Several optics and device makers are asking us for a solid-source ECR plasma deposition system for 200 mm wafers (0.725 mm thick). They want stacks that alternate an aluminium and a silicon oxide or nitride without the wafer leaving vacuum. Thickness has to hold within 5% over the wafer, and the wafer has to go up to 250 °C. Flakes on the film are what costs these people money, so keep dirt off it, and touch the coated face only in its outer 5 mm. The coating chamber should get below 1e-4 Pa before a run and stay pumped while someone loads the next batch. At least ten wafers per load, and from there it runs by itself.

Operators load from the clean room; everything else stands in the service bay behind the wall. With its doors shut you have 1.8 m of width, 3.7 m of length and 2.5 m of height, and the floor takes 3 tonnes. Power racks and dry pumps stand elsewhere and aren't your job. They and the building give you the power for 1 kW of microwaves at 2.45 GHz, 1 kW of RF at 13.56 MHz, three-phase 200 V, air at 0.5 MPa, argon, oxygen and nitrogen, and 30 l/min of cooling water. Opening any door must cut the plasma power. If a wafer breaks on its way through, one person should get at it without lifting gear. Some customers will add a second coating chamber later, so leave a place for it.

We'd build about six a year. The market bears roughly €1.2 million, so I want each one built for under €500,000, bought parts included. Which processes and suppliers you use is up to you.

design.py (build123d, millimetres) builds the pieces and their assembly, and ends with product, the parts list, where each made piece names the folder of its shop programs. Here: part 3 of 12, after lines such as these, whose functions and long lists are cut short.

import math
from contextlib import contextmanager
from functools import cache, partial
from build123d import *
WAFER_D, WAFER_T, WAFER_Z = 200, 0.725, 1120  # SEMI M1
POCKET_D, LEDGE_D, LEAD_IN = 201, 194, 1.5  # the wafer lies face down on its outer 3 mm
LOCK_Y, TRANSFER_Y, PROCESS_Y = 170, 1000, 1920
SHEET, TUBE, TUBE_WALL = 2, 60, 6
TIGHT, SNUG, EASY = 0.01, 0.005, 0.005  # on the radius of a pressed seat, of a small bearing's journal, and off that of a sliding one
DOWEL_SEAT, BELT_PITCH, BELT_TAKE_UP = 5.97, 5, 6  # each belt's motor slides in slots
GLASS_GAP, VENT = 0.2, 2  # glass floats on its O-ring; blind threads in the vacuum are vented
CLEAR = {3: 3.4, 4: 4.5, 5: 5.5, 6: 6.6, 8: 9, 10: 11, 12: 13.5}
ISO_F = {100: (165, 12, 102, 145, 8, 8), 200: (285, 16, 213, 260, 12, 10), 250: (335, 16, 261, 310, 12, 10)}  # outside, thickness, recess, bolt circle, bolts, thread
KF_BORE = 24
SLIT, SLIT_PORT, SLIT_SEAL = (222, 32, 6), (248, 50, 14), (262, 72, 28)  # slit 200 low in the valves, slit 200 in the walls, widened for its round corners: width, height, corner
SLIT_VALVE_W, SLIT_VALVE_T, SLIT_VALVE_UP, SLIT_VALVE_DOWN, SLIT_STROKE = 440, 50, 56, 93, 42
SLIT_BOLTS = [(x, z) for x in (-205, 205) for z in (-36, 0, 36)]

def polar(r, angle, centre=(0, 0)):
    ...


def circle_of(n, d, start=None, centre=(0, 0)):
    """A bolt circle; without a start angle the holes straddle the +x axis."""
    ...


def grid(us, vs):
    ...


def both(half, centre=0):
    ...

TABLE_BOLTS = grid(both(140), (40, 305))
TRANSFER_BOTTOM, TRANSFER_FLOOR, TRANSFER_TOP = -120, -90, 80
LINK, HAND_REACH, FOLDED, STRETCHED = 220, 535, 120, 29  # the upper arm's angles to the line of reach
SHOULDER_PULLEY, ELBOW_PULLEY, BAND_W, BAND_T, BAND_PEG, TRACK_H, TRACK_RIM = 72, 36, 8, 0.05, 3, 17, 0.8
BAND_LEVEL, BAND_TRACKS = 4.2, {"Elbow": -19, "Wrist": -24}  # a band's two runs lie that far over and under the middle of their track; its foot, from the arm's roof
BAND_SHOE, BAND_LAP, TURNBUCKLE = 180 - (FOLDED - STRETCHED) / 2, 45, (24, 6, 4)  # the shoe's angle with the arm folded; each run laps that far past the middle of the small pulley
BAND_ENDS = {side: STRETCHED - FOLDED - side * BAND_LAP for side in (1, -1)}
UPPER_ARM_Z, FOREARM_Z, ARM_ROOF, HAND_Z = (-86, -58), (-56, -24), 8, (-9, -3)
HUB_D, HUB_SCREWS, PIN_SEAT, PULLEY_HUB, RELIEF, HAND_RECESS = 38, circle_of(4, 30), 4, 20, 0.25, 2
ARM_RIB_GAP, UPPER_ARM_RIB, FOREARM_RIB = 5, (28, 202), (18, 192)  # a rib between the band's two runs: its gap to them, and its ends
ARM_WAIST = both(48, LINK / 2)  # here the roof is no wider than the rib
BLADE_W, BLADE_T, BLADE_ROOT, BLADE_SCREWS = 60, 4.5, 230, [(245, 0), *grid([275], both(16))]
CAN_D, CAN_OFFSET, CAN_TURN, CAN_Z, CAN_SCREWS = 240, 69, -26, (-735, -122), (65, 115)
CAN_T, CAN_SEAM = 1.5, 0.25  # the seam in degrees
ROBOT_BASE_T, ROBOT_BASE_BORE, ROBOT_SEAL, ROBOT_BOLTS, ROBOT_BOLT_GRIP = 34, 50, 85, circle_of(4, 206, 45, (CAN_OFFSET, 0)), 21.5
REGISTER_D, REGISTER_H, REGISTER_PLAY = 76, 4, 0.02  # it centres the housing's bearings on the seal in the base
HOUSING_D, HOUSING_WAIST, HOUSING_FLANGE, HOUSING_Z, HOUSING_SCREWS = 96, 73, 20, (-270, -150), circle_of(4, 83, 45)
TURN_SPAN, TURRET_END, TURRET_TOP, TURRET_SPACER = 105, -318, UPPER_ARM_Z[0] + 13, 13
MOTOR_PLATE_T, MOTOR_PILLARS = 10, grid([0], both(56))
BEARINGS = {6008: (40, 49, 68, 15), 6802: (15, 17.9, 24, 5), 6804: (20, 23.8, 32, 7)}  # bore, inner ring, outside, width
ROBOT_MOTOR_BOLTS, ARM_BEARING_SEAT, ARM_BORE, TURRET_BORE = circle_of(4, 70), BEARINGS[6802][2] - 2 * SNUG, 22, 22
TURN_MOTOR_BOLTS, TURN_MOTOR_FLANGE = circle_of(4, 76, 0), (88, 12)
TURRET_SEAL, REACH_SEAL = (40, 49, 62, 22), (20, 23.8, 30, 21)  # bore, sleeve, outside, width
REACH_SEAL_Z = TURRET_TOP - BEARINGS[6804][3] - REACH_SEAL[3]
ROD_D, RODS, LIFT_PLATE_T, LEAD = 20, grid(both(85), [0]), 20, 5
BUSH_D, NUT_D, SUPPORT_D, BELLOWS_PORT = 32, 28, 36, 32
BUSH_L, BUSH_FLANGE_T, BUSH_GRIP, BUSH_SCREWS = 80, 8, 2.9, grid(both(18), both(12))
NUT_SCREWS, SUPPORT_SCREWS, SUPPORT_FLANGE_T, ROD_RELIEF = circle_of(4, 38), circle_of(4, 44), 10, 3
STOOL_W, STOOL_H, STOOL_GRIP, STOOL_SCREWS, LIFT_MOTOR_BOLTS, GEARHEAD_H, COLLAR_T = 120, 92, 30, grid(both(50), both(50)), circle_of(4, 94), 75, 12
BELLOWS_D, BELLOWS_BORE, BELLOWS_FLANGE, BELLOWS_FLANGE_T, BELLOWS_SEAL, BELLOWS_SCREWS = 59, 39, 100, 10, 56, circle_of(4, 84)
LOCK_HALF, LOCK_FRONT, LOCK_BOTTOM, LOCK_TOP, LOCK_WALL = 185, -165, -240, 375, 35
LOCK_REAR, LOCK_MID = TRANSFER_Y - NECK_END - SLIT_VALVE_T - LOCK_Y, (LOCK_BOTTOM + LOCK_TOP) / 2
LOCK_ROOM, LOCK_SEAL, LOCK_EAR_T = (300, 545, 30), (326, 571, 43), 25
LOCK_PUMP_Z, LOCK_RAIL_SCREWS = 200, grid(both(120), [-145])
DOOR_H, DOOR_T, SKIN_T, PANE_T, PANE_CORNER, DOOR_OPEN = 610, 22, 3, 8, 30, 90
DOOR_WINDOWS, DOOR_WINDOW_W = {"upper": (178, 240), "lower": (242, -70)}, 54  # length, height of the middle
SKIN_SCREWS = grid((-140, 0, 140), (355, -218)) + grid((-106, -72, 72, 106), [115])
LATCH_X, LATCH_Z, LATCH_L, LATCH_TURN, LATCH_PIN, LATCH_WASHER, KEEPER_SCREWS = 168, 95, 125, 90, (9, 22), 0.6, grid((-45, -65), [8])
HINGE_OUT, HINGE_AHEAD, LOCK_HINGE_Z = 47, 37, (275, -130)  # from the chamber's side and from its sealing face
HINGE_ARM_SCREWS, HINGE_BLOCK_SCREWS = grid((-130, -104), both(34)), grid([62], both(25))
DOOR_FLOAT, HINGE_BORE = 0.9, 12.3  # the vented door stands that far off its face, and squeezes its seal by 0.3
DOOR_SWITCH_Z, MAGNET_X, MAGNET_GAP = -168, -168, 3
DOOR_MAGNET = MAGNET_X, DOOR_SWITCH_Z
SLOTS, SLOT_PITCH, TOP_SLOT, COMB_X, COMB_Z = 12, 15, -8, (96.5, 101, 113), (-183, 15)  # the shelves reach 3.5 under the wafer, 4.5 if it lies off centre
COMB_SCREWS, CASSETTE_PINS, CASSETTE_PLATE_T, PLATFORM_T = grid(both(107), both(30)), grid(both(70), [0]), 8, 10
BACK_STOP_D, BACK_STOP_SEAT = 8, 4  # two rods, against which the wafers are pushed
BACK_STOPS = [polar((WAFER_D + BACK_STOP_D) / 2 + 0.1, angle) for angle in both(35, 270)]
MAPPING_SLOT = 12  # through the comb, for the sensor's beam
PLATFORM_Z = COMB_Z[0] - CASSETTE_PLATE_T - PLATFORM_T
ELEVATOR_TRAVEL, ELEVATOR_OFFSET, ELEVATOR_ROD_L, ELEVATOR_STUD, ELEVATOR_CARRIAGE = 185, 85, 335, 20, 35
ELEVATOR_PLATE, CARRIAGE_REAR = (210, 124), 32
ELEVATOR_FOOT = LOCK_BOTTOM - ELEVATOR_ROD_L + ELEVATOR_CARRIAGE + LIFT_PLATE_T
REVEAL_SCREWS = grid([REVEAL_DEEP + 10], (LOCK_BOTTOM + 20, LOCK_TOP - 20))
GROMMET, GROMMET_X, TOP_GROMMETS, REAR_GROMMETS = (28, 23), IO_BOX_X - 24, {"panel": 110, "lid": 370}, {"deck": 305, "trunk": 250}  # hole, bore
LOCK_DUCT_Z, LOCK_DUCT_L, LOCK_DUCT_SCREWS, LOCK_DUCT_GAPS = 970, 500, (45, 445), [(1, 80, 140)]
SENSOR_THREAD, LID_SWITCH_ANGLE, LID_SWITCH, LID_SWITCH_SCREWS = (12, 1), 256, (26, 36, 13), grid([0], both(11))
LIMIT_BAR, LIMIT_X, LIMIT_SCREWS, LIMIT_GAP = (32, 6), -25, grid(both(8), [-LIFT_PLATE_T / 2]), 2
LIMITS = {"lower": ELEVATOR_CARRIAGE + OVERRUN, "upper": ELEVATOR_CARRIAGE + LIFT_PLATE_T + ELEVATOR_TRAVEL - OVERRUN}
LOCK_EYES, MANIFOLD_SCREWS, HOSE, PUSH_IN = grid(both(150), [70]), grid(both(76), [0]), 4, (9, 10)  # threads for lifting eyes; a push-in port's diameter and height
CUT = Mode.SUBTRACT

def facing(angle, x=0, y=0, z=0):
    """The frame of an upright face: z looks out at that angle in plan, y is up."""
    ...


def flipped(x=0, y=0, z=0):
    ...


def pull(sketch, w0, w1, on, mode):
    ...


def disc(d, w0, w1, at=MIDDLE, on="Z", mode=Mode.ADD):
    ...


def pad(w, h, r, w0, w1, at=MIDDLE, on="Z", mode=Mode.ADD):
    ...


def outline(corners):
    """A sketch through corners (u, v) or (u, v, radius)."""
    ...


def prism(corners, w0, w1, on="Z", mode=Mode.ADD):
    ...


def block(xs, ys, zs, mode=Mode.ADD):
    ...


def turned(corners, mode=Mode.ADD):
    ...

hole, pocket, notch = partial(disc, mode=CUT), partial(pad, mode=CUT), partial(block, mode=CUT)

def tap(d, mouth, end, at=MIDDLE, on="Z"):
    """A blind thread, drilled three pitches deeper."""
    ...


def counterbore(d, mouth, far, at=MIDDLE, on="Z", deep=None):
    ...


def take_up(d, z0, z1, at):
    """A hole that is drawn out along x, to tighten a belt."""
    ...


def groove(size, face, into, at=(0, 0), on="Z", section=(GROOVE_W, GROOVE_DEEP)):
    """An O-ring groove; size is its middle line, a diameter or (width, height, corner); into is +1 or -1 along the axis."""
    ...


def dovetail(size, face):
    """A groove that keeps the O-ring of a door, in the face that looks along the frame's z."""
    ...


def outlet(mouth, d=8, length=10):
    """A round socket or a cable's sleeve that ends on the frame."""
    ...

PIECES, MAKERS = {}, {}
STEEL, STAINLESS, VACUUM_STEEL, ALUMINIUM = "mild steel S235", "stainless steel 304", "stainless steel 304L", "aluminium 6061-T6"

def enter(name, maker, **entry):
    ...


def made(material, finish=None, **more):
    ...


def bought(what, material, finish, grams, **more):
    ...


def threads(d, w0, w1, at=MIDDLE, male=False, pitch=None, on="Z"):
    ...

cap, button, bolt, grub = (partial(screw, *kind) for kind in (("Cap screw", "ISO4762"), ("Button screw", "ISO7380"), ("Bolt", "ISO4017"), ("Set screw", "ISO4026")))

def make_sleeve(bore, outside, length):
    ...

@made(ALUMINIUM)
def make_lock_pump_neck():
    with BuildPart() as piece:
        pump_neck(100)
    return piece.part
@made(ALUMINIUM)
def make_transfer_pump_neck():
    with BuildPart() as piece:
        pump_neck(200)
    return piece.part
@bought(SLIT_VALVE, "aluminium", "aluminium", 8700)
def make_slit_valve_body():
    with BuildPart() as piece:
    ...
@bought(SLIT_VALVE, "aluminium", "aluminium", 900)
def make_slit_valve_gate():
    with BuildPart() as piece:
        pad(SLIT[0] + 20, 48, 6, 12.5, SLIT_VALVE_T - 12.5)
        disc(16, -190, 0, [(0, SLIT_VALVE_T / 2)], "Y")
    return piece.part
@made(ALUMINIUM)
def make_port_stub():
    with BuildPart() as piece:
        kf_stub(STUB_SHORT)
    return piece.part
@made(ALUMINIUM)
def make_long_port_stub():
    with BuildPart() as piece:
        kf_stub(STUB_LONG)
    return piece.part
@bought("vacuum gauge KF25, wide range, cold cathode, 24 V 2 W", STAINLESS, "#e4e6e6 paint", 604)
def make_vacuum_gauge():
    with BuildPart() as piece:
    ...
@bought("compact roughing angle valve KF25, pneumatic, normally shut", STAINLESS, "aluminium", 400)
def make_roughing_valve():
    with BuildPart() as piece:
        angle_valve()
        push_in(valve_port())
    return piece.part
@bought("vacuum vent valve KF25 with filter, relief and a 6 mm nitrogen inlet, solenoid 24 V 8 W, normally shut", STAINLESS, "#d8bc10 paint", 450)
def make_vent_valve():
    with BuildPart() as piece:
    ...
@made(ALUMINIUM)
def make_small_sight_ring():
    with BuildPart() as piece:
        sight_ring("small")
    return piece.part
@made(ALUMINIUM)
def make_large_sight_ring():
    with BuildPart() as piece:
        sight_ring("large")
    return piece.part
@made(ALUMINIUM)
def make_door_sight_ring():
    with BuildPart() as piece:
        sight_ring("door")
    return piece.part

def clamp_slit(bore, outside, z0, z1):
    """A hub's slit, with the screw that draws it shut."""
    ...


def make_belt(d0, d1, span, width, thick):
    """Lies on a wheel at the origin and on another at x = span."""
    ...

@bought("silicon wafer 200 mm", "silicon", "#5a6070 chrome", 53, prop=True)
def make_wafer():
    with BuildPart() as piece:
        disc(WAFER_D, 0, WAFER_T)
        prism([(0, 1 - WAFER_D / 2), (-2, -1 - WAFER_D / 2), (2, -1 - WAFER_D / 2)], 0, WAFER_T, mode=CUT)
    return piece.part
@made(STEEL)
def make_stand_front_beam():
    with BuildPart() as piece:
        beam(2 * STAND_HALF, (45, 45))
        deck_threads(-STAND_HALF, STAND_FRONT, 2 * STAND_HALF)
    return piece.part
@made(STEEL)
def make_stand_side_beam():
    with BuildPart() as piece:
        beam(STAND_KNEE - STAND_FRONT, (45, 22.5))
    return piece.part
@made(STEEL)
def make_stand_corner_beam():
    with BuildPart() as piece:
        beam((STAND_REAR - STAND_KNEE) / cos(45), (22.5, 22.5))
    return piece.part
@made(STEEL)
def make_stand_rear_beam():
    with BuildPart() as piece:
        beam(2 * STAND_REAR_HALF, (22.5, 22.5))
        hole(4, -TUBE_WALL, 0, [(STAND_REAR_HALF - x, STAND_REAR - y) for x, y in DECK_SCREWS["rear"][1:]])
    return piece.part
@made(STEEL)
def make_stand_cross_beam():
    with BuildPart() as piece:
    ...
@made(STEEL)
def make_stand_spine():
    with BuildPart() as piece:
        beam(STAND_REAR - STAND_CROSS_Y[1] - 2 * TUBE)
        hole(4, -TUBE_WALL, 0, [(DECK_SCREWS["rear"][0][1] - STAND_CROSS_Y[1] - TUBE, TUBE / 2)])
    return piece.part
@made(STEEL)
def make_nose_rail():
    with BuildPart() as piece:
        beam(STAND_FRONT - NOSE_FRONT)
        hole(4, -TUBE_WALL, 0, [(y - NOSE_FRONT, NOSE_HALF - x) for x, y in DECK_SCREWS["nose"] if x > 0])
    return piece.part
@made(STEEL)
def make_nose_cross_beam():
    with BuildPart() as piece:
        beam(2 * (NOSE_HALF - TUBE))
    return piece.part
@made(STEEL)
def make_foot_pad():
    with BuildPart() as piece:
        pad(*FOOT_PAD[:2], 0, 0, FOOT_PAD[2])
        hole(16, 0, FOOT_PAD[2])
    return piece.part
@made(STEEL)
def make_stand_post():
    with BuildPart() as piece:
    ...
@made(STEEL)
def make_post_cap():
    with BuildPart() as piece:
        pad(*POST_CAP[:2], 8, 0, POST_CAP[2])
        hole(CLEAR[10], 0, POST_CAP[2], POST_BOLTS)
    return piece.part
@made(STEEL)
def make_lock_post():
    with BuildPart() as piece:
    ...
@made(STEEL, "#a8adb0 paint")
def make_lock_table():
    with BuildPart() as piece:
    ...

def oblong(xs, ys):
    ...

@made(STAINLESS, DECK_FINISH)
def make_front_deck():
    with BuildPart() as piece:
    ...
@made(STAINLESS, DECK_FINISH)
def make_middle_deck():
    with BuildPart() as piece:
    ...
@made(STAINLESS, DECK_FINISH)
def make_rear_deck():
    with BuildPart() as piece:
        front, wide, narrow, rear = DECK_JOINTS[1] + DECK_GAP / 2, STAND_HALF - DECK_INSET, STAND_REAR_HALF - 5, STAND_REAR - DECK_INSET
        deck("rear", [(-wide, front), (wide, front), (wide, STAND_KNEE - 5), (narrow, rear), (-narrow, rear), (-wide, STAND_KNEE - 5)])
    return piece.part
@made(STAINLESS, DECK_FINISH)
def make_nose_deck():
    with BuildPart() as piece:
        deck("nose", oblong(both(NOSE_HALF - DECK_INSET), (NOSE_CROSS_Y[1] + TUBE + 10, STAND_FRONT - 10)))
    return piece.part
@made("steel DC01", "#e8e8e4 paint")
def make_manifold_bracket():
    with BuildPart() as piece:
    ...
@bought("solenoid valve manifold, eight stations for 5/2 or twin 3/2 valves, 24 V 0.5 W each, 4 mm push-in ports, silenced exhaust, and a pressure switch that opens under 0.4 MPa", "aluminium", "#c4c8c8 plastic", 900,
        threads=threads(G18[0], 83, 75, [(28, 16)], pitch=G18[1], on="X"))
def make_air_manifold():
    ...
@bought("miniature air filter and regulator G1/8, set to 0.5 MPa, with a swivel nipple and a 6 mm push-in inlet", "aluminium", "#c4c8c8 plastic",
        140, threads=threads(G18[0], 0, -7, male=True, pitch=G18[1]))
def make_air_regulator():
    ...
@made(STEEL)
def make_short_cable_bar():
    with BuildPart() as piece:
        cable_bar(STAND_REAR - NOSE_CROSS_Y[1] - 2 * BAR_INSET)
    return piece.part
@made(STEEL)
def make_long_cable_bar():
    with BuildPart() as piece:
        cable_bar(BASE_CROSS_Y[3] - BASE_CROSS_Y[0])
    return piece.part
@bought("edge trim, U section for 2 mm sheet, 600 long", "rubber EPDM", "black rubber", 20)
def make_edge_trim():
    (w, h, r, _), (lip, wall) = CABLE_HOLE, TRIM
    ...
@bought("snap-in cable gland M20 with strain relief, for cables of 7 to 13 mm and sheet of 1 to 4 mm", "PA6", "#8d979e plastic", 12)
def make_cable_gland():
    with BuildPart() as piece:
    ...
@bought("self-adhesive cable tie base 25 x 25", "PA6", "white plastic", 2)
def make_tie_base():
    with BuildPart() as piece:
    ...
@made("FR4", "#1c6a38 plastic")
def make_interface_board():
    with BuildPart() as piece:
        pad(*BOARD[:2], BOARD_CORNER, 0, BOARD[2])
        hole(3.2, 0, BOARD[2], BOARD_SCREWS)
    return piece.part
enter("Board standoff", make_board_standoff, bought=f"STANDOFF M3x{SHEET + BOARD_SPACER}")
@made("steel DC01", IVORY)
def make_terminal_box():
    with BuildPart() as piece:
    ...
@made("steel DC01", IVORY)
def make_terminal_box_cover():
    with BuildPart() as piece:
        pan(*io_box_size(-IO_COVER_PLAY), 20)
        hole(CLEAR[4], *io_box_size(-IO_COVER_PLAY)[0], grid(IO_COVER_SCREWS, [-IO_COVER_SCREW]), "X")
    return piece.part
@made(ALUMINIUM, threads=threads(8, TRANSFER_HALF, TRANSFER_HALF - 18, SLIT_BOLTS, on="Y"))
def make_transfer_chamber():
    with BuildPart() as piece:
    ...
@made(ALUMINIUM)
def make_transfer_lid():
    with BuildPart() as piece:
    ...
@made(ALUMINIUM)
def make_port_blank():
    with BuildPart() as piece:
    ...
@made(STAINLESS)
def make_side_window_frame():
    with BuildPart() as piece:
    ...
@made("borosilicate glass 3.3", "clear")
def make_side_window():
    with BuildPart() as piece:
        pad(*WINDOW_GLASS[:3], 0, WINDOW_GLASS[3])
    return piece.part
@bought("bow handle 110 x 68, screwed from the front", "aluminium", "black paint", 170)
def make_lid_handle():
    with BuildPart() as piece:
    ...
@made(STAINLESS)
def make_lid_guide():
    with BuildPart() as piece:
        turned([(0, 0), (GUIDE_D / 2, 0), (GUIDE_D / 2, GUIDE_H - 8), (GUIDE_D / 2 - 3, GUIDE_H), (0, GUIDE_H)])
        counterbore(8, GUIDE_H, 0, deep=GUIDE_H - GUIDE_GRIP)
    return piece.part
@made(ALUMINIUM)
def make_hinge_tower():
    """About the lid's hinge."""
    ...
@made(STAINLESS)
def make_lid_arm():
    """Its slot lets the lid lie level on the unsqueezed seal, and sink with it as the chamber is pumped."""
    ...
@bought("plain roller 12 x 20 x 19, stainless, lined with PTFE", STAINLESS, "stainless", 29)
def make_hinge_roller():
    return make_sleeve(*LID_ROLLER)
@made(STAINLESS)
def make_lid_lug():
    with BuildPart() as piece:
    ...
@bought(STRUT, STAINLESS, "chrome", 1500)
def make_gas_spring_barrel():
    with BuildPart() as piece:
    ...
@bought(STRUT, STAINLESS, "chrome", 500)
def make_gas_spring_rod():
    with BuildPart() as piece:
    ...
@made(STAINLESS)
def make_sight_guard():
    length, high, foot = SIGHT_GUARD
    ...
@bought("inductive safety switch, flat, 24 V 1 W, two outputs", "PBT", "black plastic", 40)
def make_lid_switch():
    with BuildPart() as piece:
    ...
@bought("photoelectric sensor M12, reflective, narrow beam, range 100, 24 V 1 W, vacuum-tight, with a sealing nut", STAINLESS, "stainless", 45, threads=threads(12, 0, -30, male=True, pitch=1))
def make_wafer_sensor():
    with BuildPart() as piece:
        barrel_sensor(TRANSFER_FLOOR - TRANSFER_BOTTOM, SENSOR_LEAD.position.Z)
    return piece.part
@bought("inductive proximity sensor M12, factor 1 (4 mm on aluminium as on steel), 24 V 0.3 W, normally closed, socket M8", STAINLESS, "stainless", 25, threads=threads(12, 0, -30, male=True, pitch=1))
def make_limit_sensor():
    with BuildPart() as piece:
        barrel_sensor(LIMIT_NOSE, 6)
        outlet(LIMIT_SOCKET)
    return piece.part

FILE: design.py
# ======== Robot
@made(ALUMINIUM)
def make_robot_base():
    with BuildPart() as piece:
        disc(CAN_D - 2 * CAN_T, -ROBOT_BASE_T, 0, [(CAN_OFFSET, 0)])
        hole(ROBOT_BASE_BORE, -ROBOT_BASE_T, 0)
        hole(TURRET_SEAL[2], -ROBOT_BASE_T, REGISTER_H + TURRET_SEAL[3] - ROBOT_BASE_T)
        hole(REGISTER_D, -ROBOT_BASE_T, REGISTER_H + 0.2 - ROBOT_BASE_T)
        groove(ROBOT_SEAL, 0, -1)
        counterbore(8, -ROBOT_BASE_T, 0, ROBOT_BOLTS, deep=ROBOT_BASE_T - ROBOT_BOLT_GRIP)
        tap(5, -ROBOT_BASE_T, 17 - ROBOT_BASE_T, HOUSING_SCREWS)
        for angle in (turn + a for turn in (0, 180) for a in CAN_SCREWS):
            tap(4, 0, -10, on=facing(angle, *polar(CAN_D / 2 - CAN_T, angle, (CAN_OFFSET, 0)), -20))
    return piece.part


@made(ALUMINIUM)
def make_robot_housing():
    """The arm's moment turns with the turret, so the outer rings are the tight ones."""
    with BuildPart() as piece:
        high, seat = HOUSING_Z[1] - HOUSING_Z[0], 34 - TIGHT
        face, spigot = high - REGISTER_H, (REGISTER_D - REGISTER_PLAY) / 2
        turned([(seat, 0), (HOUSING_D / 2, 0), (HOUSING_D / 2, face), (spigot, face), (spigot, high - 0.8), (spigot - 0.8, high),
                (seat, high), (seat, high - 15), (31, high - 15), (31, 15), (seat, 15)])
        turned(oblong((HOUSING_WAIST / 2, HOUSING_D / 2), (HOUSING_FLANGE, face - HOUSING_FLANGE)), CUT)
        tap(5, 0, 12, HOUSING_SCREWS)
        hole(CLEAR[5], face - HOUSING_FLANGE, face, HOUSING_SCREWS)
    return piece.part


@made(ALUMINIUM)
def make_turn_motor_plate():
    with BuildPart() as piece:
        r, ear = HOUSING_D / 2, MOTOR_PILLARS[1][1] + 9
        side = [(TURN_SPAN + r, r, r - 1), (50, r, 20), (10, ear, 10), (-10, ear, 10), (3 - r, 27, 20)]
        prism(side + [(x, -y, corner) for x, y, corner in side[::-1]], -MOTOR_PLATE_T, 0)
        hole(62, -MOTOR_PLATE_T, 0)
        hole(8, -MOTOR_PLATE_T, 0, MOTOR_PILLARS)
        counterbore(5, -MOTOR_PLATE_T, 0, HOUSING_SCREWS)
        take_up(50.2, -MOTOR_PLATE_T, 0, [(TURN_SPAN, 0)])
        take_up(CLEAR[5], -MOTOR_PLATE_T, 0, [(x + TURN_SPAN, y) for x, y in TURN_MOTOR_BOLTS])
    return piece.part


def peg_hole(d, angle, z, centre=(0, 0)):
    """It stays 39 degrees or more inside the band's wrap."""
    hole(BAND_PEG, -BAND_PEG, 0, on=facing(angle, *polar(d / 2, angle, centre), z))


def journals(r, low, high, lower, upper):
    """Two seats of those lengths, with the shaft relieved between them."""
    return [(r, low), (r, low + lower), (r - RELIEF, low + lower + 1), (r - RELIEF, high - upper - 1), (r, high - upper), (r, high)]


def rimmed_track(low):
    """The edge of a large band pulley, from below."""
    r = SHOULDER_PULLEY / 2
    a, b = both(BAND_LEVEL + BAND_W / 2 + 0.1, low + TRACK_H / 2)
    return [(r + 1, a - TRACK_RIM), (r + 1, a), (r, a), (r, b), (r + 1, b), (r + 1, b + TRACK_RIM)]


@made(STAINLESS)
def make_turret_shaft():
    """Hollow; its head is the shoulder pulley. It slides through its seal and both bearings."""
    with BuildPart() as piece:
        low, top = UPPER_ARM_Z[0] + 1, TURRET_TOP
        journal, shoulder, edge = TURRET_SEAL[0] / 2 - EASY, HOUSING_Z[1] + TURRET_SEAL[3], rimmed_track(low)
        turned([(0, TURRET_END), (19.5, TURRET_END), *journals(journal, TURRET_END + 1.5, shoulder, HOUSING_Z[0] + 13.5 - TURRET_END, 15 + TURRET_SEAL[3]),
                (23, shoulder), (23, edge[0][1]), *edge, (HUB_D / 2 + 2, edge[-1][1]), (HUB_D / 2 + 2, top), (0, top)])
        hole(TURRET_BORE, TURRET_END, top)
        hole(26, REACH_SEAL_Z - 1, top)  # clears the seal's sleeve
        hole(REACH_SEAL[2], REACH_SEAL_Z, top)
        hole(BEARINGS[6804][2] - 2 * SNUG, top - BEARINGS[6804][3], top)
        hole(BEARINGS[6802][2] - 2 * SNUG, TURRET_END, TURRET_END + BEARINGS[6802][3])
        peg_hole(SHOULDER_PULLEY, 90 + FOLDED + BAND_SHOE - CAN_TURN, low + TRACK_H / 2)
    return piece.part


@made(STAINLESS)
def make_reach_shaft():
    """It slides through the upper bearing and the seal; its thinner end is pressed into the lower bearing, whose ring is backed from below."""
    with BuildPart() as piece:
        seat, top, shoulder, r = TURRET_TOP, UPPER_ARM_Z[1] - ARM_ROOF, TURRET_END + BEARINGS[6802][3], REACH_SEAL[0] / 2
        turned([(0, TURRET_END - 22), (5.5, TURRET_END - 22), (6, TURRET_END - 21), (6, TURRET_END - 1), (7.2, TURRET_END - 1), (7.5 + SNUG, TURRET_END), (7.5 + SNUG, shoulder),
                (8.8, shoulder), (r - RELIEF, shoulder + 3), (r - RELIEF, REACH_SEAL_Z - 1), (r - EASY, REACH_SEAL_Z), (r - EASY, seat),
                (11.5, seat), (11.5, seat + 1), (HUB_D / 2, seat + 1), (HUB_D / 2, top), (0, top)])
        hole(4, seat + 1, top, HUB_SCREWS)
    return piece.part


@made(STAINLESS)
def make_turret_spacer():
    """Between the lower bearing and the clamped pulley: it keeps the air from pushing the turret into the chamber."""
    with BuildPart() as piece:
        turned(oblong((20.05, 24), (0, TURRET_SPACER)))
    return piece.part


@made(ALUMINIUM)
def make_reach_motor_plate():
    """Hangs on two pillars, so that the motor and its cable stand still."""
    with BuildPart() as piece:
        ear = MOTOR_PILLARS[1][1] + 9
        side = [(33, 33, 10), (10, ear, 10), (-10, ear, 10), (-33, 33, 10)]
        prism(side + [(x, -y, corner) for x, y, corner in side[::-1]], 0, MOTOR_PLATE_T)
        hole(50.2, 0, MOTOR_PLATE_T)
        hole(5, 0, MOTOR_PLATE_T, ROBOT_MOTOR_BOLTS)
        hole(CLEAR[6], 0, MOTOR_PLATE_T, MOTOR_PILLARS)
    return piece.part


SERVO, REAR_SOCKET, SIDE_SOCKET = "geared servo motor 100 W, 24 V, ratio 20, absolute encoder", flipped(z=-115), Pos(0, -60, -66)


def servo():
    disc(58, -105, 0)
    disc(50, 0, 3)
    hole(12.1, -20.1, 3)


@bought(f"{SERVO}, square flange 60, socket M17 at the rear", "aluminium and steel", "black paint", 1300)
def make_robot_motor():
    with BuildPart() as piece:
        pad(60, 60, 4, -8, 0)
        hole(CLEAR[5], -8, 0, ROBOT_MOTOR_BOLTS)
        servo()
        outlet(REAR_SOCKET, 17)
    return piece.part


@bought(f"{SERVO}, round tapped flange, socket M17 at the side", "aluminium and steel", "black paint", 1400, threads=threads(5, 0, -TURN_MOTOR_FLANGE[1], TURN_MOTOR_BOLTS))
def make_turn_motor():
    with BuildPart() as piece:
        d, thick = TURN_MOTOR_FLANGE
        disc(d, -thick, 0)
        hole(5, -thick, 0, TURN_MOTOR_BOLTS)
        servo()
        block(both(10), (-70, -25), (-98, -76))
        outlet(SIDE_SOCKET, 17)
    return piece.part


@bought("timing belt 5M, 15 wide, 395 long", "rubber CR", "black rubber", 25)
def make_turn_belt():
    return make_belt(76, 38, TURN_SPAN, 15, 2)


def band_run(side):
    """From the shoe on the large pulley, along one side, and round the small pulley to its end. Its turnbuckle is halfway when the arm is."""
    lean = side * math.degrees(math.acos((SHOULDER_PULLEY - ELBOW_PULLEY) / 2 / LINK))
    wraps = (SHOULDER_PULLEY, (0, 0), BAND_SHOE, lean % 360), (ELBOW_PULLEY, (LINK, 0), lean, BAND_ENDS[side])
    with BuildSketch() as strip:
        with BuildLine():
            ends = []
            for grow in (0, BAND_T):
                arcs = []
                for d, centre, start, finish in wraps:
                    arcs.append(ThreePointArc(*(polar(d / 2 + grow, angle, centre) for angle in (start, (start + finish) / 2, finish))))
                Line(arcs[0] @ 1, arcs[1] @ 0)
                ends.append((arcs[0] @ 0, arcs[1] @ 1))
            for inner, outer in zip(*ends):
                Line(inner, outer)
        make_face()
    pull(strip.sketch, *both(BAND_W / 2, side * BAND_LEVEL), "Z", Mode.ADD)
    middle, travel = facing(lean, *polar((SHOULDER_PULLEY + ELBOW_PULLEY) / 4, lean, (LINK / 2, 0)), side * BAND_LEVEL), math.radians(FOLDED - STRETCHED) * SHOULDER_PULLEY / 2
    pad(*TURNBUCKLE[:2], 1, *both(TURNBUCKLE[2] / 2), [(-travel / 2, 0)], middle)


@bought("drive band, stainless 301: two runs of 8 x 0.05 on one pegged shoe, each with a turnbuckle and an end peg", "stainless spring steel 301", "stainless", 12, flexible=True)
def make_arm_band():
    """The turnbuckles draw it to 30 N. Its runs pass each other on the small pulley, where each wraps 39 to 221 degrees."""
    # The three pegs stand in the pulleys' holes and travel with them; they are left out
    with BuildPart() as piece:
        shoe = outline(oblong((SHOULDER_PULLEY / 2, SHOULDER_PULLEY / 2 + 1), both(BAND_LEVEL + BAND_W / 2)))
        revolve(Rot(0, 0, BAND_SHOE - 6) * (Plane.XZ * shoe), Axis.Z, 12)
        for side in BAND_ENDS:
            band_run(side)
    return piece.part


def link(d0, d1, z0, z1, mode=Mode.ADD):
    lean = math.degrees(math.acos((d0 - d1) / 2 / LINK))
    with BuildSketch() as sketch:
        with BuildLine():
            first = ThreePointArc(polar(d0 / 2, lean), (-d0 / 2, 0), polar(d0 / 2, -lean))
            second = ThreePointArc(polar(d1 / 2, -lean, (LINK, 0)), (LINK + d1 / 2, 0), polar(d1 / 2, lean, (LINK, 0)))
            Line(first @ 1, second @ 0)
            Line(second @ 1, first @ 0)
        make_face()
    pull(sketch.sketch, z0, z1, "Z", mode)


def arm(d0, d1, zs, boss, rib):
    """A roof on a deep rib, drawn from the roof's underside, with a bearing boss at its far end. Band and pegs lie open at the sides, and the turnbuckles from above too."""
    def flank(x):
        return (d0 + (d1 - d0) * x / LINK) / 2 - ARM_RIB_GAP

    link(d0 + 16, d1 + 16, 0, ARM_ROOF)
    for side in (-1, 1):
        prism([*((x, side * flank(x), 15) for x in ARM_WAIST), (ARM_WAIST[1] + 30, side * 60), (ARM_WAIST[0] - 30, side * 60)], 0, ARM_ROOF, mode=CUT)
    foot = zs[0] - zs[1] + ARM_ROOF
    prism([(x, side * flank(x)) for side in (1, -1) for x in rib[::side]], foot, 0)
    for d, x in ((d0, 0), (d1, LINK)):
        hole(d + ARM_RIB_GAP, foot, 0, [(x, 0)])
    disc(ELBOW_PULLEY, ARM_ROOF, boss, [(LINK, 0)])
    hole(ARM_BORE, 0, boss, [(LINK, 0)])
    hole(ARM_BEARING_SEAT, 0, 5, [(LINK, 0)])
    hole(ARM_BEARING_SEAT, boss - 5, boss, [(LINK, 0)])
    counterbore(4, ARM_ROOF, 0, HUB_SCREWS, deep=4)


ELBOW_BOSS, WRIST_BOSS = FOREARM_Z[1] - UPPER_ARM_Z[1] - 7, HAND_Z[0] - FOREARM_Z[1] + ARM_ROOF - 7


@made(ALUMINIUM)
def make_upper_arm():
    with BuildPart() as piece:
        arm(SHOULDER_PULLEY, ELBOW_PULLEY, UPPER_ARM_Z, ELBOW_BOSS, UPPER_ARM_RIB)
        for side, angle in BAND_ENDS.items():
            peg_hole(ELBOW_PULLEY, 180 - 2 * FOLDED - angle, ELBOW_BOSS - TRACK_H / 2 - side * BAND_LEVEL, (LINK, 0))
    return piece.part


@made(ALUMINIUM)
def make_forearm():
    with BuildPart() as piece:
        arm(ELBOW_PULLEY, SHOULDER_PULLEY, FOREARM_Z, WRIST_BOSS, FOREARM_RIB)
    return piece.part


PULLEY_SCREWS = {"Elbow": facing(0, z=-6), "Wrist": facing(0, z=-4)}  # a key reaches them past the rib, and no band runs over them


def arm_pin(name, boss):
    turned([(0, -17), (4.5, -17), (4.99, -16), (4.99, 0.2), (7.3, 0.2), (7.5 + SNUG, 0.8), (7.5 + SNUG, boss), (8.8, boss), (8.8, boss + 1),
            (HUB_D / 2, boss + 1), (HUB_D / 2, boss + 7), (0, boss + 7)])
    hole(4, boss + 1, boss + 7, HUB_SCREWS)
    hole(4.1, PIN_SEAT, 6, on=PULLEY_SCREWS[name])  # the set screw's seat: it drives the pulley and keeps it on


@made(STAINLESS)
def make_elbow_pin():
    with BuildPart() as piece:
        arm_pin("Elbow", ELBOW_BOSS)
    return piece.part


@made(STAINLESS)
def make_wrist_pin():
    with BuildPart() as piece:
        arm_pin("Wrist", WRIST_BOSS)
    return piece.part


def arm_pulley(name, d, pegs):
    """pegs: the angle of each, and its height from the middle of the track."""
    low, top = BAND_TRACKS[name], BAND_TRACKS[name] + TRACK_H
    edge = rimmed_track(low) if d == SHOULDER_PULLEY else [(d / 2, low), (d / 2, top)]
    turned([(5, edge[0][1]), *edge, (PULLEY_HUB / 2, edge[-1][1]), (PULLEY_HUB / 2, -0.5), (8.8, -0.5), (8.8, 0), (5, 0)])
    hole(4, 0, PULLEY_HUB / 2 + 1, on=PULLEY_SCREWS[name])
    hole(CLEAR[4], PULLEY_HUB / 2 + 1, d / 2, on=PULLEY_SCREWS[name])
    for angle, level in pegs:
        peg_hole(d, angle, (low + top) / 2 + level)


@made(STAINLESS)
def make_elbow_pulley():
    with BuildPart() as piece:
        arm_pulley("Elbow", ELBOW_PULLEY, [(2 * FOLDED + angle, side * BAND_LEVEL) for side, angle in BAND_ENDS.items()])
    return piece.part


@made(ALUMINIUM)
def make_wrist_pulley():
    with BuildPart() as piece:
        arm_pulley("Wrist", SHOULDER_PULLEY, [(180 - FOLDED - BAND_SHOE, 0)])
    return piece.part


@made(ALUMINIUM)
def make_hand():
    with BuildPart() as piece:
        end, top = BLADE_ROOT + 60, HAND_Z[1] - HAND_Z[0]
        prism([(-24, -24, 20), (end, -BLADE_W / 2, 5), (end, BLADE_W / 2, 5), (-24, 24, 20)], -HAND_RECESS, top)
        hole(HUB_D + 0.2, -HAND_RECESS, 0)
        hole(CLEAR[4], 0, top, HUB_SCREWS)
        hole(4, -HAND_RECESS, top, BLADE_SCREWS)
    return piece.part


def wafer_pocket(top):
    """Its bevel centres a wafer that comes 2 off."""
    hole(POCKET_D, 0, top)
    turned([(0, top - LEAD_IN), (POCKET_D / 2, top - LEAD_IN), (POCKET_D / 2 + LEAD_IN, top), (0, top)], CUT)


@made("ceramic Al2O3", "#f0ede4 ceramic")
def make_blade():
    """About the wafer's centre."""
    with BuildPart() as piece:
        top = HAND_Z[1] + BLADE_T
        prism([(*c, 5) for c in oblong((BLADE_ROOT - HAND_REACH, POCKET_D / 2 + 7), both(BLADE_W / 2))], HAND_Z[1], top)
        wafer_pocket(top)
        hole(LEDGE_D, -1, 0)
        hole(CLEAR[4], HAND_Z[1], top, [(x - HAND_REACH, y) for x, y in BLADE_SCREWS])
    return piece.part


@made(STAINLESS)
def make_robot_cover():
    """One of two rolled half shells."""
    with BuildPart() as piece:
        wall = outline(oblong((CAN_D / 2 - CAN_T, CAN_D / 2), (CAN_Z[0] - CAN_Z[1], 0)))
        revolve(Rot(0, 0, CAN_SEAM) * (Plane.XZ * wall), Axis.Z, 180 - 2 * CAN_SEAM)
        for angle in CAN_SCREWS:
            hole(CLEAR[4], -5, 1, on=facing(angle, *polar(CAN_D / 2, angle), TRANSFER_BOTTOM - 20 - CAN_Z[1]))
    return piece.part


CAN_GROMMETS = [(-CAN_OFFSET, 0), (TURN_SPAN - CAN_OFFSET, -SIDE_SOCKET.position.Y)]  # under the two motors' sockets


@made(STAINLESS)
def make_robot_cover_floor():
    with BuildPart() as piece:
        disc(CAN_D - 2 * CAN_T, 0, SHEET)
        hole(GROMMET[0], 0, SHEET, CAN_GROMMETS)
    return piece.part


# ======== Ball-screw lift
def lift_rod(length, thread):
    neck, tip = length + ROD_RELIEF, length + thread
    turned([(0, 0), (ROD_D / 2 - 0.5, 0), (ROD_D / 2, 1.5), (ROD_D / 2, length), (4.7, length), (4.7, neck), (6, neck), (6, tip - 1.3), (4.7, tip), (0, tip)])
    tap(8, 0, 18)
    pocket(4, 12, 0, *both(ROD_D), grid(both(10.5), [length - 12]), "Y")  # spanner flats


def drive_plate_holes():
    hole(SUPPORT_D, -LIFT_PLATE_T, 0)
    tap(4, -LIFT_PLATE_T, 12 - LIFT_PLATE_T, SUPPORT_SCREWS)
    hole(CLEAR[8], -LIFT_PLATE_T, 0, RODS)
    hole(6, -LIFT_PLATE_T, 0, STOOL_SCREWS)


def bush_screws(turn):
    return [polar(v, turn + 90, polar(u, turn, rod)) for rod in RODS for u, v in BUSH_SCREWS]


def carriage_holes(bush_turn=0):
    hole(NUT_D + 0.2, 0, LIFT_PLATE_T)
    hole(BUSH_D, 0, LIFT_PLATE_T, RODS)
    hole(5, 0, LIFT_PLATE_T, NUT_SCREWS + bush_screws(bush_turn))


@bought("linear ball bush 20 x 32 x 80, long, with a two-flat flange, 1400 N", "bearing steel", "steel", 230)
def make_ball_bush():
    with BuildPart() as piece:
        disc(54, -BUSH_FLANGE_T, 0)
        block(both(30), both(BUSH_D / 2 + 1), (-BUSH_FLANGE_T, 0), Mode.INTERSECT)
        disc(BUSH_D, 0, BUSH_L - BUSH_FLANGE_T)
        hole(ROD_D + 0.04, -BUSH_FLANGE_T, BUSH_L)
        counterbore(5, -BUSH_FLANGE_T, 0, BUSH_SCREWS, deep=BUSH_FLANGE_T - BUSH_GRIP)
    return piece.part


@bought("shaft clamp collar 20 x 32 x 12", "steel", "blackened steel", 50)
def make_stop_collar():
    with BuildPart() as piece:
        add(make_sleeve(ROD_D, 32, COLLAR_T))
        clamp_slit(ROD_D, 32, 0, COLLAR_T)
    return piece.part


def make_ball_screw(length):
    with BuildPart() as piece:
        turned([(0, -65), (6, -65), (6, 0), (8, 0), (8, length), (0, length)])
    return piece.part


def make_ball_nut():
    with BuildPart() as piece:
        turned([(8.05, -10), (24, -10), (24, 0), (14, 0), (14, 40), (8.05, 40)])
        hole(CLEAR[5], -10, 0, NUT_SCREWS)
    return piece.part


SUPPORT = "screw support FK12, two angular contact bearings with lock nut"


@bought(SUPPORT, "steel", "blackened steel", 220)
def make_screw_support():
    with BuildPart() as piece:
        back = -LIFT_PLATE_T - SUPPORT_FLANGE_T
        turned([(10.1, back), (27, back), (27, -LIFT_PLATE_T), (18, -LIFT_PLATE_T), (18, -3), (10.1, -3)])
        hole(CLEAR[4], back, -LIFT_PLATE_T, SUPPORT_SCREWS)
    return piece.part


@bought(SUPPORT, "bearing steel", "steel", 60)
def make_screw_support_ring():
    with BuildPart() as piece:
        turned([(6, -39), (12, -39), (12, -30.1), (10, -30.1), (10, -2.9), (12, -2.9), (12, 0), (6, 0)])
    return piece.part


@made(ALUMINIUM, "#8a8868 anodised")
def make_motor_stool():
    with BuildPart() as piece:
        pad(STOOL_W, STOOL_W, 6, 0, STOOL_H)
        hole(70, 0, STOOL_H)
        pocket(44, 52, 12, *both(STOOL_W / 2), [(0, STOOL_H / 2)], "X")
        counterbore(6, STOOL_H, 0, STOOL_SCREWS, deep=STOOL_H - STOOL_GRIP)
        tap(6, STOOL_H, STOOL_H - 17, LIFT_MOTOR_BOLTS)
    return piece.part


LIFT_SOCKETS = {"power": facing(0, 66, -12, -140), "encoder": facing(0, 66, 14, -140)}


@bought("reversible gear motor 80 frame, 200 V 40 W, ratio 5, with spring brake and encoder, sockets M17 and M12", "aluminium and steel", "#a4aca4 paint", 3200)
def make_lift_motor():
    with BuildPart() as piece:
        pad(80, 80, 6, -GEARHEAD_H, 0)
        turned([(0, -210), (42, -210, 3), (42, -178), (39, -178), (39, -GEARHEAD_H), (0, -GEARHEAD_H)])
        disc(69.9, 0, 3)
        block((28, 56), both(24), (-160, -120))  # terminal box
        outlet(LIFT_SOCKETS["power"], 17)
        outlet(LIFT_SOCKETS["encoder"], 12)
        hole(12.1, -20.1, 3)
        hole(CLEAR[6], -GEARHEAD_H, 0, LIFT_MOTOR_BOLTS)
    return piece.part

def bellows_flange(bore):
    disc(BELLOWS_FLANGE, 0, BELLOWS_FLANGE_T)
    hole(bore, 0, BELLOWS_FLANGE_T)
    hole(CLEAR[5], 0, BELLOWS_FLANGE_T, BELLOWS_SCREWS)


def bellows_seat(frame, deep):
    hole(BELLOWS_PORT, -deep, 0, on=frame)
    groove(BELLOWS_SEAL, 0, -1, on=frame)
    tap(5, 0, -12, BELLOWS_SCREWS, frame)


@made("stainless steel 316L")
def make_bellows_flange():
    with BuildPart() as piece:
        bellows_flange(BELLOWS_PORT)
    return piece.part


# ======== Load lock
LOCK_PUMP_FACE = facing(0, LOCK_HALF, 0, LOCK_PUMP_Z)
LOCK_PORTS = [("Vacuum gauge", Pos(80, 60, LOCK_TOP)), ("Vent valve", Pos(-60, 60, LOCK_TOP) * Rot(0, 0, 90)), ("Roughing valve", facing(0, LOCK_HALF, 0, -130) * Rot(0, 0, -90))]
LOCK_HINGES = [Pos(LOCK_HALF + HINGE_OUT, LOCK_FRONT - HINGE_AHEAD, z) for z in LOCK_HINGE_Z]
DOOR_FACE = facing(-90, 0, LOCK_FRONT - DOOR_T - SKIN_T)
DOOR_HINGE_SCREWS = [(LOCK_HALF + HINGE_OUT + x, z + dz) for z in LOCK_HINGE_Z for x, dz in HINGE_ARM_SCREWS]
LATCHES, LATCH_PINS = grid(both(LATCH_X), [LATCH_Z]), grid(both(LATCH_X - LATCH_PIN[0]), [LATCH_Z - LATCH_PIN[1]])
SWITCH_SCREWS = grid([0], both(20))
MAGNET_SCREWS = [(DOOR_MAGNET[0], DOOR_MAGNET[1] + z) for _, z in SWITCH_SCREWS]
SWITCH_FACE, SWITCH_LEAD = facing(180, -LOCK_HALF, LOCK_FRONT + 14, DOOR_SWITCH_Z), facing(180, -18, 0, 7)
CASSETTE_SENSOR_FACE = facing(180, -LOCK_HALF)  # it looks square at the wafers' edges
LOCK_DUCT = facing(180, -LOCK_HALF, TOP_GROMMETS["panel"] - LOCK_Y, LOCK_DUCT_Z - WAFER_Z) * Rot(0, 0, 90)


@made(ALUMINIUM)
def make_lock_chamber():
    with BuildPart() as piece:
        block(both(LOCK_HALF), (LOCK_FRONT, LOCK_REAR), (LOCK_BOTTOM, LOCK_TOP))
        pad(SLIT_VALVE_W, 2 * SLIT_VALVE_UP, 0, LOCK_REAR - LOCK_EAR_T, LOCK_REAR, on="Y")
        pocket(*LOCK_ROOM, LOCK_FRONT, LOCK_REAR - LOCK_EAR_T, [(0, LOCK_MID)], "Y")
        dovetail(LOCK_SEAL, facing(-90, 0, LOCK_FRONT, LOCK_MID))
        pocket(*SLIT_PORT, 0, LOCK_REAR, on="Y")
        groove(SLIT_SEAL, LOCK_REAR, -1, on="Y")
        hole(CLEAR[8], LOCK_REAR - LOCK_EAR_T, LOCK_REAR, SLIT_BOLTS, "Y")
        bellows_seat(flipped(z=LOCK_BOTTOM), LOCK_WALL)
        tap(12, LOCK_BOTTOM, LOCK_BOTTOM + ELEVATOR_STUD + 3, [(x, ELEVATOR_OFFSET) for x, _ in RODS])
        tap(8, LOCK_BOTTOM, LOCK_BOTTOM + 17, [(x, y - LOCK_Y) for x, y in TABLE_BOLTS])
        tap(8, LOCK_TOP, LOCK_TOP - 17, LOCK_RAIL_SCREWS)
        hole(ISO_F[100][2] - 2, -LOCK_WALL, 0, on=LOCK_PUMP_FACE)
        for _, frame in LOCK_PORTS:
            hole(KF_BORE, -LOCK_WALL, 0, on=frame)
        tap(8, LOCK_HALF, LOCK_HALF - 17, [(LOCK_FRONT - HINGE_AHEAD + y, z + dz) for z in LOCK_HINGE_Z for y, dz in HINGE_BLOCK_SCREWS], "X")
        for side in (-1, 1):
            tap(6, side * LOCK_HALF, side * (LOCK_HALF - 14), [(DOOR_FACE.position.Y - w, LATCH_Z + v) for w, v in KEEPER_SCREWS], "X")
        tap(4, 0, -10, SWITCH_SCREWS, SWITCH_FACE)
        tap(4, 0, -9, grid(LOCK_DUCT_SCREWS, [0]), LOCK_DUCT)
        tap(12, LOCK_TOP, LOCK_TOP - 21, LOCK_EYES)
        hole(SENSOR_THREAD[0], -LOCK_WALL, 0, on=CASSETTE_SENSOR_FACE)
        tap(4, LOCK_HALF, LOCK_HALF - 10, [(y - LOCK_Y, z) for y, z in REVEAL_SCREWS], "X")
    return piece.part


def window_seal(length):
    return DOOR_WINDOW_W + 12, length + 12, DOOR_WINDOW_W / 2 + 2


@made(ALUMINIUM)
def make_lock_door():
    """z = 0 is the front of its skin."""
    with BuildPart() as piece:
        front, back = -SKIN_T, -SKIN_T - DOOR_T
        pad(2 * LOCK_HALF, DOOR_H, 3, back, front, [(0, LOCK_MID)])
        for length, z in DOOR_WINDOWS.values():
            pocket(DOOR_WINDOW_W - 4, length - 4, DOOR_WINDOW_W / 2 - 6, back, front, [(0, z)])
            pocket(DOOR_WINDOW_W + 27, length + 27, PANE_CORNER, front - PANE_T - GLASS_GAP, front, [(0, z)])
            groove(window_seal(length), front - PANE_T - GLASS_GAP, -1, (0, z))
        tap(4, front, front - 9, SKIN_SCREWS + MAGNET_SCREWS)
        tap(6, front, front - 14, DOOR_HINGE_SCREWS)
        tap(10, front, front - 14, LATCHES)
        hole(DOWEL_SEAT, front - 10, front, LATCH_PINS)
    return piece.part


@made(STAINLESS)
def make_door_skin():
    with BuildPart() as piece:
        pad(2 * LOCK_HALF, DOOR_H, 3, -SKIN_T, 0, [(0, LOCK_MID)])
        for length, z in DOOR_WINDOWS.values():
            pocket(DOOR_WINDOW_W, length, DOOR_WINDOW_W / 2 - 4, -SKIN_T, 0, [(0, z)])
        for d, points in ((CLEAR[4], SKIN_SCREWS + MAGNET_SCREWS), (CLEAR[6], DOOR_HINGE_SCREWS + LATCH_PINS), (10.2, LATCHES)):
            hole(d, -SKIN_T, 0, points)
    return piece.part


def door_pane(which):
    pad(DOOR_WINDOW_W + 26, DOOR_WINDOWS[which][0] + 26, PANE_CORNER, 0, PANE_T)


@made("borosilicate glass 3.3", "clear")
def make_upper_door_pane():
    with BuildPart() as piece:
        door_pane("upper")
    return piece.part


@made("borosilicate glass 3.3", "clear")
def make_lower_door_pane():
    with BuildPart() as piece:
        door_pane("lower")
    return piece.part


@made(STAINLESS)
def make_hinge_block():
    with BuildPart() as piece:
        prism([(-HINGE_OUT, 82), (-HINGE_OUT, 42), (-30, 42, 8.5), (-30, 17), (-14, 8, 8.5), (-14, -14, 13), (14, -14, 13), (14, 42, 5), (-12, 48, 8.5), (-12, 82)], -44, 44)
        prism([(-60, -20), (20, -20), (20, 60), (-12, 60), (-12, 17), (-60, 17)], -25.2, 25.2, mode=CUT)
        hole(12, -44, 44)
        hole(CLEAR[8], -HINGE_OUT, -12, HINGE_BLOCK_SCREWS, "X")
    return piece.part


@made(STAINLESS)
def make_hinge_arm():
    """Its tail meets the block when the door stands open; the slot at the pin lets the door lie flat on its seal."""
    with BuildPart() as piece:
        block((-137, 30), both(12), both(25))
        half = [(-142, 42), (-92, 42), (-92, 25, 6.5), (-80, 25)]
        prism(half + [(x, -z, *r) for x, z, *r in half[::-1]], -6, 12, "Y")
        pocket(HINGE_BORE, HINGE_BORE + DOOR_FLOAT, HINGE_BORE / 2, -25, 25, [(0, DOOR_FLOAT / 2)])
        hole(CLEAR[6], -12, 12, HINGE_ARM_SCREWS, "Y")
    return piece.part


@made("bronze CuAl10", "bronze")
def make_hinge_pin():
    with BuildPart() as piece:
        turned([(0, -44), (5, -44), (6.02, -42), (6.02, 44), (9, 44), (9, 48), (0, 48)])
    return piece.part


@bought("self-adhesive buffer 22 x 46 x 4", "rubber PU", "#2048c0 plastic", 5)
def make_hinge_buffer():
    with BuildPart() as piece:
        pad(22, 46, 3, -4, 0, on="Y")
    return piece.part


def latch():
    """A hub with its tongue and its handle, each blended into it."""
    hub = 13
    disc(2 * hub, LATCH_WASHER, 30)
    for corners, z0, z1 in (([(0, -6), (33, -6, 4), (33, 10, 4), (0, 10)], 3, 12), ([(-9, 0), (-6, -LATCH_L, 5), (6, -LATCH_L, 5), (9, 0)], 22, 30)):
        limb = outline(corners)
        with BuildSketch() as sketch:
            Circle(hub)
            add(limb)
            fillet([v for v in sketch.vertices() if abs(math.hypot(v.X, v.Y) - hub) < 0.01 and abs(v.Y) > 1], 4.5)
        pull(sketch.sketch, z0, z1, "Z", Mode.ADD)
    hole(12, 0, 30)


def keeper():
    """About the latch's pivot on the door's face."""
    wall, clear, seal = LOCK_HALF - LATCH_X, LOCK_HALF - LATCH_X + 3, -DOOR_T - SKIN_T
    prism([(wall, -78), (wall + 17, -78), (wall + 17, 21), (clear, 21), (clear, seal - 2), (wall, seal - 2)], -10, 26, "Y")
    land = 12 + DOOR_FLOAT
    prism([(-10, 2), (10, 2), (10, land), (4, land), (-10, land + 2)], wall, wall + 17, "X", CUT)  # its ramp brings the door onto the seal; the vacuum then draws it home
    counterbore(6, wall + 17, wall, [(v, w) for w, v in KEEPER_SCREWS], "X", 8)


enter("Wave washer", partial(make_sleeve, 13, 24, 0.5), bought="DIN137 M12")


@made(STAINLESS)
def make_right_latch():
    with BuildPart() as piece:
        latch()
    return piece.part


@made(STAINLESS)
def make_left_latch():
    with BuildPart() as piece:
        latch()
        mirror(about=Plane.YZ, mode=Mode.REPLACE)
    return piece.part


@made("bronze CuAl10", "chrome")
def make_right_keeper():
    with BuildPart() as piece:
        keeper()
    return piece.part


@made("bronze CuAl10", "chrome")
def make_left_keeper():
    with BuildPart() as piece:
        keeper()
        mirror(about=Plane.YZ, mode=Mode.REPLACE)
    return piece.part


def switch_case():
    pad(24, 56, 3, 0, 14)
    hole(CLEAR[4], 0, 14, SWITCH_SCREWS)


@bought("coded magnetic door switch, 24 V, 2 NO, on within 6 mm of its long side, stainless", STAINLESS, "chrome", 60)
def make_door_switch():
    with BuildPart() as piece:
        switch_case()
        outlet(SWITCH_LEAD, length=6)
    return piece.part


@bought("coded magnet for a door switch, stainless, on an angle foot", STAINLESS, "chrome", 90)
def make_door_magnet():
    """It reaches round the door's edge, and faces the switch."""
    with BuildPart() as piece:
        switch_case()
        counterbore(4, 14, 0, SWITCH_SCREWS)
        edge = -LOCK_HALF - MAGNET_X - 1
        block((edge - 12, -9), both(28), (0, 4))
        block((edge - 12, edge), both(28), (MAGNET_GAP - DOOR_T - SKIN_T - 2, 0))
    return piece.part


@made("hardened shaft steel", "steel", threads=threads(12, ELEVATOR_ROD_L, ELEVATOR_ROD_L + ELEVATOR_STUD, male=True))
def make_elevator_rod():
    with BuildPart() as piece:
        lift_rod(ELEVATOR_ROD_L, ELEVATOR_STUD)
    return piece.part


PIECES["Lock chamber"]["threads"] = threads(12, LOCK_BOTTOM, LOCK_BOTTOM + ELEVATOR_STUD + 3, [(x, ELEVATOR_OFFSET) for x, _ in RODS])


@made(ALUMINIUM)
def make_elevator_plate():
    with BuildPart() as piece:
        pad(*ELEVATOR_PLATE, 10, -LIFT_PLATE_T, 0)
        drive_plate_holes()
        tap(4, 0, -9, LIMIT_SCREWS, LIMIT_FACE)
    return piece.part


LIMIT_FACE = facing(90, LIMIT_X, ELEVATOR_PLATE[1] / 2)


@made(ALUMINIUM)
def make_limit_bar():
    """Carries the two sensors that end the elevator's travel."""
    with BuildPart() as piece:
        block(both(LIMIT_BAR[0] / 2), (-LIFT_PLATE_T, LIMITS["upper"] + 16), (0, LIMIT_BAR[1]))
        hole(CLEAR[4], 0, LIMIT_BAR[1], LIMIT_SCREWS)
        hole(SENSOR_THREAD[0], 0, LIMIT_BAR[1], grid([0], LIMITS.values()))
    return piece.part


@made(ALUMINIUM)
def make_elevator_carriage():
    with BuildPart() as piece:
        prism([(114, CARRIAGE_REAR, 10), (-114, CARRIAGE_REAR, 10), (-114, -32, 10), (-45, -ELEVATOR_OFFSET - 52, 20), (45, -ELEVATOR_OFFSET - 52, 20), (114, -32, 10)], 0, LIFT_PLATE_T)
        carriage_holes()
        hole(5, 0, LIFT_PLATE_T, [(x, y - ELEVATOR_OFFSET) for x, y in BELLOWS_SCREWS])
    return piece.part


@made("stainless steel 316L")
def make_elevator_bellows():
    """Edge-welded, and drawn as its envelope"""
    return make_sleeve(BELLOWS_BORE, BELLOWS_D, LOCK_BOTTOM - ELEVATOR_FOOT - 2 * BELLOWS_FLANGE_T)


@made("stainless steel 316L")
def make_elevator_foot():
    with BuildPart() as piece:
        bellows_flange(25)
    return piece.part


PLATFORM_SCREWS = circle_of(3, 15, 90)


@made("stainless steel 316L")
def make_elevator_shaft():
    with BuildPart() as piece:
        disc(25, 0, PLATFORM_Z - ELEVATOR_FOOT)
        tap(4, PLATFORM_Z - ELEVATOR_FOOT, PLATFORM_Z - ELEVATOR_FOOT - 9, PLATFORM_SCREWS)
        for x, y in PLATFORM_SCREWS:
            hole(VENT, 0, 6, on=facing(math.degrees(math.atan2(y, x)), x, y, PLATFORM_Z - ELEVATOR_FOOT - 10.5))
    return piece.part


@made(ALUMINIUM)
def make_platform():
    with BuildPart() as piece:
        pad(230, 130, 12, 0, PLATFORM_T)
        counterbore(4, PLATFORM_T, 0, PLATFORM_SCREWS)
        hole(DOWEL_SEAT, 0, PLATFORM_T, CASSETTE_PINS)
    return piece.part


def make_dowel(length):
    with BuildPart() as piece:
        disc(6, 0, length)
    return piece.part


def dowel(length):
    return enter(f"Dowel 6x{length}", partial(make_dowel, length), bought=f"ISO2338 6x{length}", material=STAINLESS, finish="stainless")


@made(ALUMINIUM)
def make_cassette_plate():
    with BuildPart() as piece:
        side = [(COMB_X[2], 45, 3), (COMB_X[2], -47, 3), (66, -96, 8)]
        prism(side + [(-x, y, corner) for x, y, corner in side[::-1]], 0, CASSETTE_PLATE_T)
        hole(BACK_STOP_D + 0.1, 0, BACK_STOP_SEAT, BACK_STOPS)
        counterbore(4, CASSETTE_PLATE_T, 0, COMB_SCREWS)
        hole(6.2, 0, CASSETTE_PLATE_T, CASSETTE_PINS)
    return piece.part


@made(ALUMINIUM)
def make_cassette_comb():
    with BuildPart() as piece:
        block(COMB_X[::2], both(45), COMB_Z)
        pocket(2 * (COMB_X[1] - COMB_X[0]), 11, 0, *both(45), [(COMB_X[0], TOP_SLOT - k * SLOT_PITCH + 5.5) for k in range(SLOTS)], "Y")
        pocket(MAPPING_SLOT, SLOTS * SLOT_PITCH - 2, MAPPING_SLOT / 2, *COMB_X[::2], [(0, TOP_SLOT - (SLOTS - 1) * SLOT_PITCH / 2 + 2)], "X")
        for end, into in zip(COMB_Z, (10, -10)):
            tap(4, end, end + into, COMB_SCREWS[2:])
            hole(VENT, COMB_SCREWS[2][0], COMB_X[2], [(y, end + 1.15 * into) for _, y in COMB_SCREWS[2:]], "X")
    return piece.part


@made("PEEK", "#c8b898 plastic")
def make_back_stop():
    with BuildPart() as piece:
        disc(BACK_STOP_D, 0, COMB_Z[1] - COMB_Z[0] + 2 * BACK_STOP_SEAT - 0.5)
    return piece.part
